Subject: New short geared lopper

Hello,

We sell garden tools to home gardeners, many of them older, who clear dead and dry wood from hedges and fruit trees. Our long loppers are too clumsy inside a hedge, and our secateurs stop at 20 mm. We would like a short, two-handed geared lopper to fill the gap, and expect to sell 150,000 a year.

It should take a dry hardwood branch of 30 mm. With 200 N at the middle of each grip, at least 2 kN must reach that branch, friction included. A slightly bruised cut end doesn't matter on dead wood. Opened fully, the handles should stand no more than 140° apart, or smaller users lose their push. Shut, there must be 60 mm clear between the grips, so that knuckles don't meet. Each soft grip should be at least 95 mm long, for gloved hands.

Shut, it has to fit our shelf tray, 430 mm long and 200 mm wide. It should weigh no more than 450 g, because people hold it above their heads.

It will be left in wet grass and get covered in sap. We want 20,000 cuts from it, and any of them may be made with the full 200 N on each grip. It fits no other product.

The works cost, packed, should stay under €7. That matters as much to us as the weight.

It will be made at our own works, which does forging, die casting, machining, plastics and rubber moulding, presswork and heat treatment. Outside firms supply tube, extrusions, springs, fasteners, plating and coatings.

Please tell us where you have had to compromise.

Kind regards,
Product manager, cutting tools

---

**What 430 mm of length allows**

A 30 mm branch sits about 40 mm from the blade's pivot, so 2 kN there is a moment of 80 N·m. The jaw takes about 66 mm of the length, and half a grip about 55 mm. A plain pivot at the full 430 mm leaves 309 mm from pivot to mid-grip: 200 × 309 / 40 = 1.5 kN. The gearing must supply the rest, with some over for friction.

The worst load case is 200 N at the middle of each grip with hard wood in the jaw. The other case is the handles being flung open against their stop.

**Where the gears go, and what the blade closes on**

| Choice | Options | Verdict |
|---|---|---|
| Jaw | Bypass blade and hook | Hard wood forces the two apart sideways, so it needs a stiff, close-fitted pivot |
| | **Blade on an anvil** | Chosen: bruising is allowed, and the wood is held square to the edge |
| Gearing | Pinion on one handle driving teeth cut in the blade | For 2.3:1 on 53.5 mm centres the pinion's pitch radius is 16.2 mm. Its teeth carry 200 × 215 / 16.2 = 2.7 kN on a face only as wide as the blade is thick |
| | **Toothed sectors on both handles, with the blade plate linking their pivots** | Chosen: 200 × 215 / 23.25 = 1.85 kN, on teeth 18 mm wide |
| Handles | Steel tubes with fitted sectors | More pieces and joints to pay for |
| | Die-cast aluminium | Two thirds heavier at equal walls, plus trimming and finishing |
| | **Glass-filled polyamide, with teeth, pivot post and anvil moulded in** | Chosen: the 450 g decides it, and the pieces saved help toward the €7 |

In the chosen layout the small sector rolls round the large one and carries the plate's tang with it. The handles open 1 + (large teeth / small teeth) times as far as the jaw.

**Choosing 2.3 to 1**

The jaw opens 44°. A 30 mm branch then touches both sides about 40 mm from the pivot, and a 35 mm one at 47 mm. The handles already stand 24° apart when shut, to keep the knuckles clear; past about 30° they would outgrow the 200 mm tray.

| Ratio | Branch force at 40 mm, before friction | Handles when open |
|---|---|---|
| 2.0 | 2.4 kN | 112° |
| **2.3** | 2.7 kN | 125° |
| 3.0 | 3.5 kN | 156° |

At 3.0 the handles pass 140°. At 2.0, friction in the pivots uses up the reserve. At 2.3 the moment is 200 × 2.3 × 238 = 109 N·m, where 238 mm is the distance from the mesh point to mid-grip. With a friction coefficient of 0.2, the posts take about 20 N·m, which leaves 89 / 0.040 = 2.2 kN, less what the teeth and screw heads take.

This gives wheels of 13 and 10 teeth, module 4.65, on 53.5 mm centres. The gear handle turns 57° on the plate, or 1.6 tooth pitches, so three teeth on the small sector and four on the large one are enough. Backlash is 0.6 mm at the pitch circle, because polyamide swells when damp.

**Two plastic posts under kilonewtons**

The plate is a lever about the main post, with the branch at one end and the second post at the other. Taken as straight, it puts 2.7 + 2.05 = 4.8 kN on the main post. The second post carries about 2.2 kN once the teeth's separating force is added.

The plate is 3.8 mm thick. A 1.2 mm countersink clears the post's root fillet, and the post ends 0.1 mm under the far face, so 2.5 mm bears. A 31.7 mm main post then sees 4800 / (31.7 × 2.5) = 61 MPa. At 17.75 mm it would see 108 MPa. The second post, at 17.75 mm, sees 50 MPa. These pressures are high for polyamide, but bushes would add two pieces and their fitting, so I have left them out so far for cost. That stays open: if the posts wear too far in 20,000 wet cuts, bushes must go in.

An M8 screw in each post holds the plate with a wide head. Since the posts end below the plate's face, the screws set the drag and can take up wear. A cut drags the main head anticlockwise and the second one clockwise. The main thread is therefore left-handed and the other right-handed, both with thread-locker.

**The edge, the anvil and the two stops**

The edge and the anvil's face share a 55 mm arc. The anvil's tip leans toward the blade, which stops wood sliding out. Shut, the edge rests on the anvil, and that contact is the closing stop.

For opening, a bought 8 × 18 mm grooved pin in the gear handle meets a lobe on the plate while teeth are still engaged. A step behind the small sector's last tooth backs it up. What the pin's seat bears when the handles are flung open is still to be worked out.

**Making 150,000 a year**

This volume pays for hard tooling on every piece that we make.

| Piece | Material | Process | What it asks of the shape |
|---|---|---|---|
| Blade plate | Stainless steel 420 | Pierced, blanked, holes reamed and countersunk, hardened, ground, PTFE-coated | One thickness, rounded corners, a bevel that a wheel can follow |
| Anvil handle, gear handle | Polyarylamide with 50% glass | Injection-moulded, then tapped; the gear handle's pin hole is drilled to size | Draft, tapered tube cores, recessed hubs, small blind cores in heavy places |
| Two grips | TPE | Injection-moulded, blown off the core | An even wall that can stretch |
| Two pivot screws | C10C, zinc-plated | Cold-headed, slotted, thread rolled | Flat underside, thread ending short of the head |
| Stop pin | Stainless steel 303 | Bought, ISO 8740 | A plain 8 mm hole |

The tube cores taper, so the wall grows from 1.5 mm at the grip end toward the hub, where bending is greatest. Each core's pilot leaves a 4 mm hole into the hub's recess, which vents the tube.

**Building it from the plate outward**

1. Lay the plate down and set the anvil handle's post in the large hole.
2. Drive the left-hand screw from the back until the plate turns with a light drag.
3. Set the gear handle's post in the second hole, teeth in mesh and jaws shut, and drive its screw.
4. Press in the stop pin beside the tang.
5. Push on both grips.

**Check against the brief**

| Target | Verdict |
|---|---|
| 30 mm branch | It fits, as the jaw takes 35 mm. That the blade gets through isn't shown: the force that dry hardwood needs must be measured and compared with the next row |
| 2 kN at the branch | To be tested, and a miss for most of the cut: with each push square to its handle, about 2.7 kN before friction and 2.2 kN after friction in the posts. Friction in the teeth and under the screw heads must still be worked out and taken off. Hands that push straight at each other get less when the handles are wide open: 2.2 × cos 62.5° = 1.0 kN at 125°, and 2 kN only within about 50°, when 8 mm of a 30 mm branch is left to cut. To ask the buyer: is that enough? |
| Handles within 140° | Met: 125° |
| 60 mm between grips | Met: about 69 mm at the closest place |
| Grip at least 95 mm | Met: 109 mm, of which 92 mm is straight |
| 430 × 200 mm shut | Met: 388 × 177 mm |
| 450 g | To be weighed: about 440 g by volume, only 10 g inside the limit. The two handles make up about 250 g of it |
| 200 N on each grip | To be tested: I estimate 104 to 109 MPa at the main post's fillet, the anvil's root and the small teeth. PA6 with 30% glass, at a handbook 110 MPa when moist, would have no margin, and a handle that snaps at full push can hurt someone. So both are moulded in polyarylamide with 50% glass, a fifth heavier and much dearer but about twice as strong when moist: 220 / 109 leaves a factor of about 2 |
| 20,000 cuts, any at 200 N | To be tested, and a possible miss: at 200 N on every stroke a root works at 109 / 220 = 50% of its moist strength, and may crack early. The handles must last that count when moist before release; if they crack, the roots must be thickened |
| Wet and sap | To be tested: the blade and pin are stainless, the screws only zinc-plated, the pivots have no seals, and water can enter the tubes through their vent holes. Should the zinc fail, the screws must be stainless too |
| €7 works cost | Not costed, which must be done, packing included, before tools are ordered. Moulded-in teeth, posts and anvil, and the lack of bushes, serve it; the dearer plastic for both handles works against it |

These are the compromises, several of them still open:

- **Flex.** The small hub stands about 2 mm from the anvil handle's tube when shut. In PA6, flex and play would use nearly all of that at 200 N. Polyarylamide is stiffer, but I have not worked out how much it leaves, so count on the edge only just closing. I must calculate the flex before release, and move the tube outward if the gap runs out.
- **Tooth overlap.** The contact ratio is 1.07, so one tooth carries nearly all the load.
- **Heel of the blade.** The edge is fully sharp only from 28 mm ahead of the pivot. Wood pushed deeper is cut less cleanly. A 30 mm branch centred at 40 mm reaches in to 25 mm, so the bevel must run further back if that last 3 mm holds up the cut.
- **Anvil wear.** The anvil cannot be replaced, and a groove worn in it leaves less force to finish a cut. If 20,000 cuts wear it too deep, it needs a replaceable insert.
- **Screws.** They clamp a turning plate without a shoulder, so they depend on the thread-locker. If they work loose in the life test, they need a shoulder to tighten against.

design.py (build123d, millimetres) builds the pieces and their assembly, and ends with product, the parts list, where each made piece names the folder of its shop programs. Its other words: bodies: what moves as one, the first standing still; joins: how the copies of a body hold; joints: a tree, each at 0 in the pose drawn; holds_by: the pair that keeps a setting, or hand, or load; stops: copies that meet at the end of a range; couples: gears, screws, belts and cables; order: each copy with the way it comes from, and how far; show: about six seconds of the product at work; stands: false if it is held, hung or bolted down; yearly: how many are made in a year; spec: the ratings, loads, sizes and flows of such a product.

FILE: design.py
"""Short geared anvil lopper. Pieces are drawn with the handles along +Y, the gear side up and the blade's inner face at Z = 0."""
from math import acos, asin, copysign, cos, degrees, pi, radians, sin, tan

from build123d import *


# Gear sectors with stub involute teeth; the handles open 1 + LARGE_Z / SMALL_Z = 2.3 times as far as the jaws
MODULE, PRESSURE_ANGLE, BACKLASH = 4.65, 25, 0.6
LARGE_Z, LARGE_TEETH, LARGE_R, LARGE_TIP_R, LARGE_FOOT, LARGE_ROUND = 13, 4, 25.5, 34, 10, 1.8
SMALL_Z, SMALL_TEETH, SMALL_R, SMALL_TIP_R, SMALL_FOOT, SMALL_ROUND = 10, 3, 18.8, 27.5, 10, 2.6
TIP_ROUND, FLANK_START = 0.8, 0.2  # the flank starts this far outside the base circle; the contact ratio is 1.07
BUTTRESS_ANGLE, BUTTRESS_HIGH, BUTTRESS_WIDE = 205, 1.7, 7  # the step behind the small sector's last tooth, which backs up the stop pin
LINK_ANGLE = 119.3  # main pivot to second pivot, jaws shut
LEAN = 24  # between the handles, jaws shut
MESH = 1  # the large sector's second tooth stands this far past the line of centres
SWING = 57  # gear handle on the plate, from shut to open
RATIO = SMALL_Z / LARGE_Z
PIVOT = Vector(MODULE * (LARGE_Z + SMALL_Z) / 2, 0).rotate(Axis.Z, LINK_ANGLE)

# Hubs
BOSS_D, THROAT_ANGLE, THROAT_FLAT = 14.5, -30, 18
LARGE_RECESS_R, LARGE_RECESS_FLAT = 20, 13.3
SMALL_RECESS_R, SMALL_RECESS_FLAT = 14.8, 12.3
EDGE_ROUND, FLOOR_ROUND, RECESS_ROUND = 0.6, 1, 1.5
HUB_THICK, FLOOR, WALL = 18, 4, 3.2
DRAFT, POCKET_DRAFT, CORE_DRAFT = 0.5, 1.5, 1

# Oval tubes, which swell toward the hubs and blend into their faces
TUBE_WIDE, TUBE_OFFSET = 31, 10
BLEND_LONG, BLEND_SWELL, CROWN_DROP = 10, 2, 0.2
TUBE_DEEP, END_WALL = 22, 1.5
ANVIL_TUBE_END, GEAR_TUBE_END, LEAD_IN = 304, 252, 0.5
ANVIL_FLAT_END, GEAR_FLAT_END = 37, 28  # flat backs that the plate slides on
RELIEF_AT, RELIEF_R = (-15, 28.5), 10  # room for the small sector's first tooth
MID = HUB_THICK - CROWN_DROP - TUBE_DEEP / 2  # height of the tubes' axes and of the parting line

# Anvil: arcs as centre and radius
FACE_AT, FACE_R = (61, -35.5), 55
SPINE_AT, SPINE_R = (28.5, -19), 50
POCKET_OUTER_AT, POCKET_OUTER_R = (25.5, -25.5), 38
POCKET_INNER_AT, POCKET_INNER_R = (81, -27), 80.5
NOSE_ROUND, POCKET_ROUND, THROAT_ROUND, CRESCENT_START, JAW_LONG = 1.5, 1.7, 20, -10, 66.4
ANVIL_ROOT, ANVIL_FRONT, ANVIL_SLOPE, POCKET_DEEP, WEB = -25.5, 14, 8, 10, 4
BACK_RIM = 4.5  # the anvil's rim behind the web
ANVIL_BACK, STEP_ROUND = 4, 10  # the anvil reaches this far behind the cutting edge, and blends gently into its root
THROAT_PLANE = Plane.YZ.rotated((0, 0, THROAT_ANGLE)).offset(THROAT_FLAT)
FRONT = Plane((0, ANVIL_ROOT, ANVIL_FRONT), x_dir=(1, 0, 0)).rotated((ANVIL_SLOPE, 0, 0))

# Each tube's core ends blunt, in a pilot that the mould holds; the pilot's hole in the recess's wall vents the tube
BORE_START, PILOT_D, PILOT_LONG, PILOT_Z = 15.5, 4, 10, 9
ANVIL_PILOT_AT, GEAR_PILOT_AT, TOOTH_WALL_END = (10, 23), (-6, 18), 31

# Blind holes in the backs, which keep the heavy places free of voids; those in the teeth lie on their neutral axes
CORE_D, CORE_COVER = 2.5, 3.5
LARGE_CORES_R, LARGE_CORE_LONG, SMALL_CORES_R = 25.3, 4.5, 18.5
SPINE_CORE_START, SPINE_CORE_ARC = 173, 42
ANVIL_CORES = ((2.5, -22.5), (-11.5, -19.5), (21, 10), (5, -59))
GEAR_CORE_AT, GEAR_CORE_DEEP = (10, 14.2), 11
POST_CORES, POST_CORES_R = 12, 10  # in the main post's end; the ribs between them back its rim

# Blade plate
BLADE_TIP_Y, BLADE_BELLY, BLADE_BACK = -67, (30.8, -18), (29, -1)
LOBE_X, LOBE_Y, TANG_EDGE = -48, 4.5, (-35.8, 20.3)
BLADE_TIP_ROUND, CORNER_ROUND, WAIST_ROUND = 1, 1.5, 10
SHOULDER, THROAT, HEEL_Y = (18.5, 17), (-23, -10), -22
HEEL_ROUND, BEVEL_Y, RUN_OUT_R = 3, -28, 1.5  # the bevel sweeps out in a cone, so that the heel's notch stays thick and round
TANG_R, WAIST_ANGLE = 16, -22
MAIN_HOLE_D, SECOND_HOLE_D = 32, 18  # the main pivot carries twice the load of the second
HOLES = ((Vector(0, 0), MAIN_HOLE_D), (PIVOT, SECOND_HOLE_D))
PLATE_THICK, BEVEL_ANGLE, LAND = 3.8, 23, 0.05

# Pivots and opening stop
MAIN_PLAY, SECOND_PLAY = 0.3, 0.25  # room for the coat, and for polyamide that swells when damp
POST_LONG = PLATE_THICK - 0.1  # the posts end under the plate's face: the screws set the drag and take up wear
POST_ROUND, POST_SUNK = 2, 0.8  # the fillet at a post's root is partly sunk in the hub's back
COUNTERSINK = POST_ROUND - POST_SUNK  # the plate's hole clears the rest of it
THROAT_LAND = 1  # shuts the main post's sunk fillet against sap and chips
THREAD_D, PITCH, SCREW_LONG = 8, 1.25, 14  # ISO metric M8
NECK_D, NECK_LONG = THREAD_D - 0.65 * PITCH, 1.5 * PITCH  # the blank that rolling leaves under the head
TAP_DRILL_D, TAP_DEEP, TAP_DRILL_DEEP, MOUTH_D = 6.8, SCREW_LONG + 1.5 * PITCH, SCREW_LONG + 3 * PITCH, 9
HEAD_LAP, HEAD_HIGH, HEAD_RIM, HEAD_ROUND, BREAK = 2.5, 4.5, 2, 0.8, 0.2  # a head covers this much of the plate round its hole
SLOT_WIDE, SLOT_DEEP = 2, 2  # takes an ISO 2380 screwdriver blade
PIN_D, PIN_LONG, PIN_RIDGE_D, PIN_GROOVE = 8, 18, 8.3, 0.6  # ISO 8740 grooved pin
PIN_R, PIN_DEEP = 20.8, 13.5  # its seat is drilled 8 H11, as ISO 8740 asks: only the ridges grip
PIN_AT = Vector(PIN_R, 0).rotate(Axis.Z, 180 - degrees(asin((LOBE_Y + PIN_D / 2) / PIN_R)) - SWING - LEAN)
LUG_START, LUG_WIDE, LUG_LONG, LUG_HIGH = 2.5, 6, 9, 3.5  # a lug that backs the pin where the lobe strikes it

# Grips
GRIP_LONG, GRIP_WIDE = 109, 34.5
GRIP_STRETCH, GRIP_LEDGE = 0.6, 1
BARB_AT, BARB_DEEP, BARB_LEAD, BARB_BACK = 12, 0.8, 2.5, 0.3  # a ring in the grip that drops into a groove round the tube
GRIP_SEAT = GRIP_LONG - GRIP_WIDE / 2

BASE = (Align.CENTER, Align.CENTER, Align.MIN)
FAR, OVERLAP, TUCK = 200, 2, 0.1


def tapered(outline, start, end, angle):
    """The outline at height start, narrowing by the draft angle toward height end."""
    with BuildPart() as body:
        extrude(Pos(Z=start) * outline, end - start, dir=(0, 0, 1))
        draft(body.faces().filter_by(Plane.XY, reverse=True), Plane.XY.offset(start), copysign(angle, end - start))
    return body.part


def drafted(outline, back):
    """The outline, widest at the parting line and drafted toward the back and the front."""
    return tapered(outline, MID, back, DRAFT) + tapered(outline, MID, HUB_THICK, DRAFT)


def drilled(d, deep):
    """A blind hole along +Z that ends in a 118 degree point."""
    with BuildPart() as hole:
        Cylinder(d / 2, deep, align=BASE)
        with Locations((0, 0, deep)):
            Cone(d / 2, 0, d / 2 / tan(radians(59)), align=BASE)
    return hole.part


def tooth(z, root_r, tip_r, foot, root_round):
    """One tooth along +X: two arcs through the involute, flaring to its foot."""
    pitch_r, angle = MODULE * z / 2, radians(PRESSURE_ANGLE)
    base_r = pitch_r * cos(angle)

    def flank(r):
        a = acos(base_r / r)
        half = (pi * MODULE - BACKLASH) / (4 * pitch_r) + tan(angle) - angle - tan(a) + a
        return r * cos(half), r * sin(half)

    with BuildSketch() as outline:
        with BuildLine():
            face = ThreePointArc(flank(tip_r), flank((tip_r + pitch_r) / 2), flank(pitch_r))
            lower = TangentArc(face @ 1, flank(base_r + FLANK_START), tangent=face % 1)
            root = TangentArc(lower @ 1, (root_r - root_round, foot / 2), tangent=lower % 1)
            Line(face @ 0, ((face @ 0).X, 0))
            Polyline(root @ 1, (0, foot / 2), (0, 0))
            mirror(about=Plane.XZ)
        make_face()
        fillet(outline.vertices().group_by(Axis.X)[-1].filter_by(lambda v: abs(v.Y) > 0.1), TIP_ROUND)
    return outline.sketch


def sector(z, count, root_r, tip_r, foot, root_round, first):
    """A disc with count teeth, counter-clockwise from the angle first."""
    with BuildSketch() as outline:
        Circle(root_r)
        with PolarLocations(0, count, 0, 360 / z * count):
            add(tooth(z, root_r, tip_r, foot, root_round))
        fillet(outline.vertices().filter_by(lambda v: abs(Vector(v).length - root_r) < 0.01), root_round)
    return Rot(Z=first) * outline.sketch


def recess(radius, flat, angle):
    """The D-shaped room round a hub's boss; its flat faces the angle."""
    deep = HUB_THICK - FLOOR
    with BuildSketch() as outline:
        Circle(radius)
        split(bisect_by=Plane.YZ.offset(flat), keep=Keep.BOTTOM)
        fillet(outline.vertices().group_by(Axis.X)[-1], RECESS_ROUND)
    with BuildPart() as room:
        add(tapered(outline.sketch, HUB_THICK, FLOOR, POCKET_DRAFT))
        with Locations((0, 0, FLOOR)):
            Cone(BOSS_D / 2 + deep * tan(radians(POCKET_DRAFT)), BOSS_D / 2, deep, align=BASE, mode=Mode.SUBTRACT)
        fillet(room.edges().group_by(Axis.Z)[0], FLOOR_ROUND)
    return Rot(Z=angle) * room.part


def hub(outline, room, post_d):
    post_r = post_d / 2
    with BuildPart() as disc:
        add(drafted(outline, 0))
        add(room, mode=Mode.SUBTRACT)
        fillet(disc.edges().group_by(Axis.Z)[-1], EDGE_ROUND)
        with Locations((0, 0, -POST_LONG)):  # the post is moulded apart from the plate, with running play
            Cylinder(post_r, POST_LONG, align=BASE)
        with Locations((0, 0, POST_SUNK - POST_ROUND)):
            Cylinder(post_r + POST_ROUND, POST_ROUND, align=BASE)
            Torus(post_r + POST_ROUND, POST_ROUND, mode=Mode.SUBTRACT)
    return disc.part


def screw_hole():  # the countersunk blind hole in a post, tapped to its screw's hand
    with BuildPart() as hole:
        with Locations((0, 0, -POST_LONG)):
            add(drilled(TAP_DRILL_D, TAP_DRILL_DEEP))
            Cylinder(THREAD_D / 2, TAP_DEEP, align=BASE)
            Cone(MOUTH_D / 2, 0, MOUTH_D / 2, align=BASE)
    return hole.part


def across(x, y):
    """The plane across a tube's axis at y, facing the grip."""
    return Plane((x, y, MID), x_dir=(1, 0, 0), z_dir=(0, 1, 0))


def behind(flat_end):
    """All that lies behind a flat back, which ramps away at 45 degrees from flat_end."""
    with BuildPart() as room:
        with BuildSketch(Plane.YZ):
            Polygon((-FAR, 0), (-FAR, -TUBE_DEEP), (flat_end + TUBE_DEEP, -TUBE_DEEP), (flat_end, 0), align=None)
        extrude(amount=FAR, both=True)
    return room.part


def barb(wall):  # the oval ring, wall outside the tube, along +Z from the grip's mouth
    r = TUBE_WIDE / 2 + wall
    with BuildPart() as ring:
        with BuildSketch(Plane.XZ):
            Polygon((r - BARB_DEEP, BARB_AT), (r + BARB_DEEP, BARB_AT - 2 * BARB_LEAD), (r + BARB_DEEP, BARB_AT + 2 * BARB_BACK), align=None)
        revolve(axis=Axis.Z)
        scale(by=(1, (TUBE_DEEP / 2 + wall) / r, 1), about=(0, 0, 0))
    return ring.part


def tube(x, end, flat_end, hub_r):
    with BuildPart() as bar:
        for y, swell in ((0, BLEND_SWELL), (hub_r + BLEND_LONG, 0)):
            with BuildSketch(across(x, y)):
                Ellipse(TUBE_WIDE / 2, TUBE_DEEP / 2 + swell)
        loft()
        extrude(bar.faces().sort_by(Axis.Y)[-1], end - hub_r - BLEND_LONG)
        chamfer(bar.edges().sort_by(Axis.Y)[-1], LEAD_IN)
        split(bisect_by=Plane.XY.offset(HUB_THICK), keep=Keep.BOTTOM)
        add([behind(flat_end), across(x, end - GRIP_SEAT).location * barb(0)], mode=Mode.SUBTRACT)
        Cylinder(hub_r - OVERLAP, FAR, mode=Mode.SUBTRACT)
    return bar.part


def bore(x, end, flat_end, kept, pilot):  # a tube's tapered hollow, which ends round the outline kept, and its pilot
    with BuildPart() as room:
        for y in (BORE_START, end):
            wall = END_WALL + (end - y) * tan(radians(DRAFT))
            with BuildSketch(across(x, y)):
                Ellipse(TUBE_WIDE / 2 - wall, TUBE_DEEP / 2 - wall)
        loft()
        add(Pos(0, flat_end + OVERLAP, WALL) * Rot(X=-CORE_DRAFT) * behind(0), mode=Mode.SUBTRACT)
        extrude(kept, HUB_THICK, dir=(0, 0, 1), mode=Mode.SUBTRACT)
        with Locations(Plane((*pilot, PILOT_Z), z_dir=(0, -1, 0))):
            Cone(PILOT_D / 2, PILOT_D / 2 - PILOT_LONG * tan(radians(POCKET_DRAFT)), PILOT_LONG, align=BASE)
    return room.part


def anvil_bore():  # it ends round the hub and the first tooth
    with BuildSketch() as kept:
        Circle(LARGE_RECESS_R + WALL)
        Trapezoid(LARGE_FOOT, TOOTH_WALL_END, 90 - POCKET_DRAFT, align=(Align.CENTER, Align.MIN))
    return bore(TUBE_OFFSET, ANVIL_TUBE_END, ANVIL_FLAT_END, kept.sketch, ANVIL_PILOT_AT)


def gear_bore():  # it ends round a boss for the stop pin
    with BuildSketch() as kept:
        SlotCenterPoint((PIN_AT.X, 0), PIN_AT, PIN_D + 2 * WALL)
    return bore(0, GEAR_TUBE_END, GEAR_FLAT_END, kept.sketch, GEAR_PILOT_AT)


def cores(mouths, top=HUB_THICK - CORE_COVER):  # drafted blind holes from the back
    with BuildPart() as pins:
        add([tapered(mouth, -ANVIL_BACK, top, DRAFT) for mouth in mouths.faces()])
    return pins.part


def crescent(outer_at, outer_r, inner_at, inner_r, nose):
    """What lies between two arcs in front of the main pivot, with a round nose."""
    with BuildSketch() as outline:
        with Locations(outer_at):
            Circle(outer_r)
        with Locations(inner_at):
            Circle(inner_r, mode=Mode.SUBTRACT)
        split(bisect_by=Plane.XZ.offset(-CRESCENT_START))
        fillet(outline.vertices().sort_by(Axis.Y)[0], nose)
    return outline.sketch


def anvil():
    """The jaw: a sloping front with a pocket, and a back that sweeps out behind the cutting edge."""
    face_r = FACE_R - MID * tan(radians(DRAFT))  # the drafted face passes through FACE_R at the cutting edge
    with BuildSketch() as hollow:
        add(crescent(POCKET_OUTER_AT, POCKET_OUTER_R, POCKET_INNER_AT, POCKET_INNER_R, POCKET_ROUND))
        Circle(LARGE_R - EDGE_ROUND, mode=Mode.SUBTRACT)
        fillet(hollow.vertices().sort_by(Axis.Y)[-2:], POCKET_ROUND)
    with BuildPart() as pocket:
        add(tapered(hollow.sketch, HUB_THICK, -ANVIL_BACK, POCKET_DRAFT))
        split(bisect_by=FRONT.offset(-POCKET_DEEP))
        fillet(pocket.faces().filter_by(FRONT).edges(), FLOOR_ROUND)
    with BuildPart() as back_pocket:
        add(tapered(crescent(POCKET_OUTER_AT, POCKET_OUTER_R, FACE_AT, FACE_R + BACK_RIM, POCKET_ROUND), -ANVIL_BACK, MID, POCKET_DRAFT))
        split(bisect_by=FRONT.offset(-POCKET_DEEP - WEB), keep=Keep.BOTTOM)
    with BuildPart() as step:  # room for the plate
        with Locations((0, ANVIL_ROOT - STEP_ROUND)):
            Box(FAR, FAR, FAR, align=(Align.CENTER, Align.MIN, Align.MAX))
        fillet(step.edges().group_by(Axis.Z)[-1].sort_by(Axis.Y)[0], STEP_ROUND)
    with BuildSketch() as outline:  # the working face blends into the hub's flat
        with Locations((0, CRESCENT_START)):
            Rectangle(LARGE_R, CRESCENT_START - ANVIL_ROOT, align=(Align.MIN, Align.MAX))
        split(bisect_by=THROAT_PLANE.offset(-TUCK), keep=Keep.BOTTOM)
        add(crescent(SPINE_AT, SPINE_R, FACE_AT, face_r, NOSE_ROUND))
        fillet(outline.vertices().sort_by_distance(on_face(HEEL_Y))[0], THROAT_ROUND)
    with BuildPart() as jaw:
        add(drafted(outline.sketch, -ANVIL_BACK))
        split(bisect_by=FRONT, keep=Keep.BOTTOM)
        add([step.part, pocket.part, back_pocket.part], mode=Mode.SUBTRACT)
        Cylinder((LARGE_R + LARGE_RECESS_R) / 2, FAR, mode=Mode.SUBTRACT)
        fillet(jaw.faces().filter_by(FRONT).sort_by(Axis.Z)[-1].edges().filter_by(lambda e: e.center().Y < ANVIL_ROOT), EDGE_ROUND)
    return jaw.part


def anvil_arm():
    """Tube, large sector and anvil, before the tube and the post are hollowed."""
    step = 360 / LARGE_Z
    first = LINK_ANGLE + MESH - step
    with BuildSketch() as outline:
        add(sector(LARGE_Z, LARGE_TEETH, LARGE_R, LARGE_TIP_R, LARGE_FOOT, LARGE_ROUND, first))
        split(bisect_by=THROAT_PLANE, keep=Keep.BOTTOM)
    with BuildSketch() as mouths:
        with BuildLine(mode=Mode.PRIVATE):
            spine = CenterArc((Vector(SPINE_AT) + POCKET_OUTER_AT) / 2, (SPINE_R + POCKET_OUTER_R) / 2, SPINE_CORE_START, SPINE_CORE_ARC)
        SlotArc(spine, CORE_D)
        with PolarLocations(LARGE_CORES_R, LARGE_TEETH, first, step * LARGE_TEETH):
            SlotOverall(LARGE_CORE_LONG, CORE_D)
        with Locations(*ANVIL_CORES):
            Circle(CORE_D / 2)
    with BuildSketch() as post_mouths:
        with PolarLocations(POST_CORES_R, POST_CORES):
            Circle(CORE_D / 2)
    with BuildSketch() as land:
        add(outline.sketch)
        split(bisect_by=THROAT_PLANE.offset(-THROAT_LAND))
    with BuildPart() as arm:
        add(tube(TUBE_OFFSET, ANVIL_TUBE_END, ANVIL_FLAT_END, LARGE_R))
        split(bisect_by=THROAT_PLANE.offset(-EDGE_ROUND), keep=Keep.BOTTOM)
        with Locations(RELIEF_AT):
            Cylinder(RELIEF_R, FAR, mode=Mode.SUBTRACT)
        add(hub(outline.sketch, recess(LARGE_RECESS_R, LARGE_RECESS_FLAT, THROAT_ANGLE), MAIN_HOLE_D - MAIN_PLAY))
        add(tapered(land.sketch, MID, 0, DRAFT))
        add(anvil())
        add(cores(mouths).split(FRONT.offset(-CORE_COVER), Keep.BOTTOM), mode=Mode.SUBTRACT)
        add(cores(post_mouths, FLOOR - CORE_COVER), mode=Mode.SUBTRACT)
    return arm.part


def gear_arm():
    """Tube and small sector, before the tube and the post are hollowed."""
    step = 360 / SMALL_Z
    first = LINK_ANGLE - 180 - MESH / RATIO - LEAN - (SMALL_TEETH - 1.5) * step
    with BuildSketch() as outline:
        add(sector(SMALL_Z, SMALL_TEETH, SMALL_R, SMALL_TIP_R, SMALL_FOOT, SMALL_ROUND, first))
        with PolarLocations(SMALL_R, 1, BUTTRESS_ANGLE):
            RectangleRounded(2 * BUTTRESS_HIGH, BUTTRESS_WIDE, TIP_ROUND)
    with BuildSketch() as lug:
        with Locations(PIN_AT + (LUG_START + LUG_WIDE / 2, 0)):
            Rectangle(LUG_WIDE, LUG_LONG)
        fillet(lug.vertices().group_by(Axis.X)[-1], RECESS_ROUND)
    with BuildSketch() as mouths:
        with PolarLocations(SMALL_CORES_R, SMALL_TEETH, first, step * SMALL_TEETH):
            Circle(CORE_D / 2)
    with BuildSketch() as corner:  # beside the stop pin
        with Locations(GEAR_CORE_AT):
            Circle(CORE_D / 2)
    with BuildPart() as arm:
        add(tube(0, GEAR_TUBE_END, GEAR_FLAT_END, SMALL_R))
        add(hub(outline.sketch, recess(SMALL_RECESS_R, SMALL_RECESS_FLAT, 90), SECOND_HOLE_D - SECOND_PLAY))
        add(tapered(lug.sketch, MID, -LUG_HIGH, DRAFT))
        add([cores(mouths), cores(corner, GEAR_CORE_DEEP)], mode=Mode.SUBTRACT)
    return arm.part


def make_anvil_handle():
    with BuildPart() as handle:
        add(anvil_arm())
        add([screw_hole(), anvil_bore()], mode=Mode.SUBTRACT)
    return handle.part


def make_gear_handle():
    with BuildPart() as handle:
        add(gear_arm())
        add([screw_hole(), gear_bore()], mode=Mode.SUBTRACT)
        with Locations(PIN_AT - (0, 0, LUG_HIGH)):
            add(drilled(PIN_D, LUG_HIGH + PIN_DEEP), mode=Mode.SUBTRACT)
    return handle.part


def on_face(y):
    """The point of the anvil's working face, and of the shut cutting edge, at y."""
    return Vector(FACE_AT[0] - (FACE_R**2 - (y - FACE_AT[1]) ** 2) ** 0.5, y)


def run_out():
    """The centre of the cone in which the bevel ends, just outside the cutting edge."""
    return on_face(BEVEL_Y) + (on_face(BEVEL_Y) - FACE_AT).normalized() * RUN_OUT_R

def plate_outline():
    """Blade, link, tang and stop lobe."""
    tip, heel, lobe = on_face(BLADE_TIP_Y), on_face(HEEL_Y), Vector(LOBE_X, PIVOT.Y + LOBE_Y)
    waist = PIVOT + Vector(TANG_R, 0).rotate(Axis.Z, WAIST_ANGLE)
    notch = PIVOT + Vector(TANG_R, 0).rotate(Axis.Z, 180 - degrees(asin(LOBE_Y / TANG_R)))
    with BuildSketch() as outline:
        with BuildLine():
            RadiusArc(heel, tip, -FACE_R)
            back = ThreePointArc(tip, BLADE_BELLY, BLADE_BACK)
            shoulder = TangentArc(BLADE_BACK, SHOULDER, tangent=back % 1)
            TangentArc(SHOULDER, waist, tangent=shoulder % 1)
            ThreePointArc(waist, PIVOT + (0, TANG_R), notch)
            Line(notch, lobe)
            edge = ThreePointArc(lobe, TANG_EDGE, THROAT)
            TangentArc(THROAT, heel, tangent=edge % 1)
        make_face()
        for corner, radius in ((tip, BLADE_TIP_ROUND), (waist, WAIST_ROUND), (notch, CORNER_ROUND), (lobe, CORNER_ROUND), (heel, HEEL_ROUND)):
            fillet(outline.vertices().sort_by_distance(corner)[0], radius)
    return outline.sketch


def make_blade():
    outward = (on_face(BEVEL_Y) - FACE_AT).normalized()
    slope = tan(radians(BEVEL_ANGLE))
    with BuildPart() as blade:
        add(plate_outline())
        extrude(amount=PLATE_THICK, dir=(0, 0, -1))
        for place, d in HOLES:
            with Locations(place):
                CounterSinkHole(d / 2, d / 2 + COUNTERSINK, counter_sink_angle=90)
        with BuildSketch(Plane(FACE_AT, x_dir=outward, z_dir=outward.cross(Vector(0, 0, 1)))):  # the bevel on the back
            Polygon((FACE_R - PLATE_THICK / slope, -LAND - PLATE_THICK), (FACE_R + RUN_OUT_R, -LAND - PLATE_THICK),
                    (FACE_R + RUN_OUT_R, RUN_OUT_R * slope - LAND), align=None)
        revolve(axis=Axis(FACE_AT, (0, 0, 1)), revolution_arc=60, mode=Mode.SUBTRACT)
        with Locations(run_out() - (0, 0, LAND + PLATE_THICK)):
            Cone(RUN_OUT_R + PLATE_THICK / slope, 0, PLATE_THICK + RUN_OUT_R * slope, align=BASE, mode=Mode.SUBTRACT)
    return blade.part


def screw_section(hole_d):  # half of a screw with a wide domed head
    head_r = hole_d / 2 + HEAD_LAP
    with BuildSketch() as profile:
        with BuildLine():
            Polyline((0, HEAD_HIGH), (0, -SCREW_LONG), (THREAD_D / 2, -SCREW_LONG), (THREAD_D / 2, -NECK_LONG), (NECK_D / 2, -NECK_LONG),
                     (NECK_D / 2, 0), (head_r, 0), (head_r, HEAD_RIM))
            TangentArc((0, HEAD_HIGH), (head_r, HEAD_RIM), tangent=(1, 0))
        make_face()
        for corner, radius in (((head_r, HEAD_RIM), HEAD_ROUND), ((head_r, 0), BREAK), ((NECK_D / 2, 0), BREAK)):
            fillet(profile.vertices().sort_by_distance(corner)[0], radius)
        chamfer(profile.vertices().sort_by_distance((THREAD_D / 2, -SCREW_LONG))[0], BREAK)
    return profile.sketch


def pivot_screw(hole_d):  # the slotted head on Z = 0, the shank down
    with BuildPart() as screw:
        with BuildSketch(Plane.XZ):
            add(screw_section(hole_d))
        revolve(axis=Axis.Z)
        with Locations((0, 0, HEAD_HIGH - SLOT_DEEP)):
            Box(FAR, SLOT_WIDE, HEAD_HIGH, align=BASE, mode=Mode.SUBTRACT)
    return screw.part


def make_main_screw():  # M8 left-hand, so that the drag of a cut cannot undo it
    return pivot_screw(MAIN_HOLE_D)


def make_pivot_screw():  # M8 right-hand, since the plate turns the other way under this head
    return pivot_screw(SECOND_HOLE_D)


def make_stop_pin():  # three grooves, whose raised lips bite into the seat
    with BuildPart() as pin:
        Cylinder(PIN_D / 2, PIN_LONG, align=BASE)
        chamfer(pin.edges().filter_by(GeomType.CIRCLE), PIN_D / 10)
        with Locations((0, 0, PIN_LONG / 2)), PolarLocations(PIN_RIDGE_D / 2 - PIN_GROOVE, 3, 60):
            Cylinder(PIN_GROOVE, PIN_LONG - PIN_D / 4)
        with PolarLocations(PIN_RIDGE_D / 2, 3, 60):
            Box(PIN_GROOVE / 2, PIN_GROOVE / 2, FAR, rotation=(0, 0, 45), mode=Mode.SUBTRACT)
    return pin.part


def finger(wall, ledge=0, lip=0):
    """An oval prism along +Z, wall outside the tube, whose dome starts ledge inside its side."""
    r = TUBE_WIDE / 2 + wall
    with BuildPart() as body:
        with BuildSketch(Plane.XZ) as profile:
            Rectangle(r, GRIP_SEAT, align=Align.MIN)
            with Locations((0, GRIP_SEAT)):
                Circle(r - ledge)
            split(bisect_by=Plane.YZ)
            if lip:
                fillet(profile.vertices().sort_by_distance((r, 0))[0], lip)
        revolve(axis=Axis.Z)
        scale(by=(1, (TUBE_DEEP / 2 + wall) / r, 1), about=(0, 0, 0))
    return body.part


def grip_outside():
    return finger((GRIP_WIDE - TUBE_WIDE) / 2, lip=EDGE_ROUND)


def grip_inside():  # smaller than the tube, whose end seats on the ledge under the dome
    return finger(-GRIP_STRETCH / 2, ledge=GRIP_LEDGE) - barb(-GRIP_STRETCH / 2)


def make_grip():
    with BuildPart() as grip:
        add(grip_outside())
        add(grip_inside(), mode=Mode.SUBTRACT)
    return grip.part


MAIN = Location((0, 0, JAW_LONG), (90, 0, 0))
SECOND = MAIN * Location(PIVOT, LEAN)
BACK = Location((0, 0, -PLATE_THICK), (180, 0, 0))

if __name__ == "__main__":
    grip = make_grip()
    assembly = Compound(children=[
        MAIN * make_blade(),  # Blade-1
        MAIN * make_anvil_handle(),  # Anvil handle-1
        SECOND * make_gear_handle(),  # Gear handle-1
        MAIN * across(TUBE_OFFSET, ANVIL_TUBE_END - GRIP_SEAT).location * grip,  # Grip-1
        SECOND * across(0, GEAR_TUBE_END - GRIP_SEAT).location * grip,  # Grip-2
        MAIN * BACK * make_main_screw(),  # Main screw-1
        SECOND * BACK * make_pivot_screw(),  # Pivot screw-1
        SECOND * Pos(PIN_AT.X, PIN_AT.Y, PIN_DEEP - PIN_LONG) * make_stop_pin(),  # Stop pin-1
    ])

screw_thread = [{"male": True, "d": THREAD_D, "pitch": PITCH, "from": [0, 0, -NECK_LONG], "to": [0, 0, -SCREW_LONG]}]
post_thread = [{"male": False, "d": THREAD_D, "pitch": PITCH, "from": [0, 0, -POST_LONG], "to": [0, 0, TAP_DEEP - POST_LONG]}]
product = {
    "name": "Geared anvil lopper",
    "yearly": 150000,
    "pieces": {
        "Blade": {"folder": "blade", "material": "stainless steel 420", "finish": "#85816a paint"},
        "Anvil handle": {"folder": "anvil_handle", "material": "polyarylamide PA MXD6-GF50", "finish": "#232623 plastic", "threads": post_thread},
        "Gear handle": {"folder": "gear_handle", "material": "polyarylamide PA MXD6-GF50", "finish": "#232623 plastic", "threads": post_thread},
        "Grip": {"folder": "grip", "material": "TPE", "finish": "#f58a35 plastic"},  # drawn as moulded; fitted, it is stretched over the tube
        "Main screw": {"folder": "main_screw", "material": "cold-heading steel C10C", "finish": "zinc steel", "threads": screw_thread},
        "Pivot screw": {"folder": "pivot_screw", "material": "cold-heading steel C10C", "finish": "zinc steel", "threads": screw_thread},
        "Stop pin": {"bought": f"grooved pin ISO 8740 {PIN_D}x{PIN_LONG}", "material": "stainless steel 303", "finish": "stainless steel"},
    },
    "bodies": {
        "plate": ["Blade-1"],  # in use no body stands still: one hand holds each arm
        "anvil arm": ["Anvil handle-1", "Grip-1", "Main screw-1"],
        "gear arm": ["Gear handle-1", "Grip-2", "Pivot screw-1", "Stop pin-1"],
    },
    "joins": [
        ["Grip-1", "Anvil handle-1", "press"], ["Grip-2", "Gear handle-1", "press"],  # stretched on, and held by the ring in its groove as well
        ["Main screw-1", "Anvil handle-1", "glue"], ["Pivot screw-1", "Gear handle-1", "glue"],  # a thread-locker for polyamide on the threads
        ["Stop pin-1", "Gear handle-1", "press"],
    ],
    "joints": [
        {"name": "handle", "type": "hinge", "on": "plate", "moves": "gear arm", "at": list(SECOND.position), "axis": [0, -1, 0], "range": [0, SWING], "holds_by": ["Pivot screw-1", "Blade-1"]},
        {"name": "jaw", "type": "hinge", "on": "plate", "moves": "anvil arm", "at": list(MAIN.position), "axis": [0, 1, 0], "range": [0, SWING * RATIO], "holds_by": ["Main screw-1", "Blade-1"]},
    ],
    "couples": [{"follows": "jaw", "drive": "handle", "ratio": RATIO, "between": ["Anvil handle-1", "Gear handle-1"]}],
    "stops": [
        {"joint": "handle", "at": 0, "between": ["Blade-1", "Anvil handle-1"]},
        {"joint": "handle", "at": SWING, "between": ["Blade-1", "Stop pin-1"]},
    ],
    "order": [
        {"put": ["Blade-1"]},
        {"put": ["Anvil handle-1"], "from": [0, -1, 0], "travel": 30},
        {"put": ["Main screw-1"], "from": [0, 1, 0], "travel": 25},
        {"put": ["Gear handle-1"], "from": [0, -1, 0], "travel": 30},
        {"put": ["Pivot screw-1"], "from": [0, 1, 0], "travel": 25},
        {"put": ["Stop pin-1"], "from": [0, 1, 0], "travel": 25},
        {"put": ["Grip-1"], "from": [0, 0, 1], "travel": GRIP_LONG},
        {"put": ["Grip-2"], "from": [-sin(radians(LEAN)), 0, cos(radians(LEAN))], "travel": GRIP_LONG},
    ],
    "show": [
        {"move": {"handle": SWING}, "seconds": 1.5},
        {"move": {"handle": 0}, "seconds": 2},
        {"move": {"handle": SWING}, "seconds": 1.2},
        {"move": {"handle": 0}, "seconds": 1.3},
    ],
    "stands": False,
    "spec": {
        "size": [180, None, 387],
        "grams": 440,
        "work": [{"drive": "handle", "by": "arm", "out": "jaw", "travel": 43, "newtons": 109000}],  # 2.7 kN on a branch 40 mm from the pivot, before friction
        "loads": [{"joint": "handle", "newtons": 200}],  # the rating is 200 N at the middle of each grip
    },
}
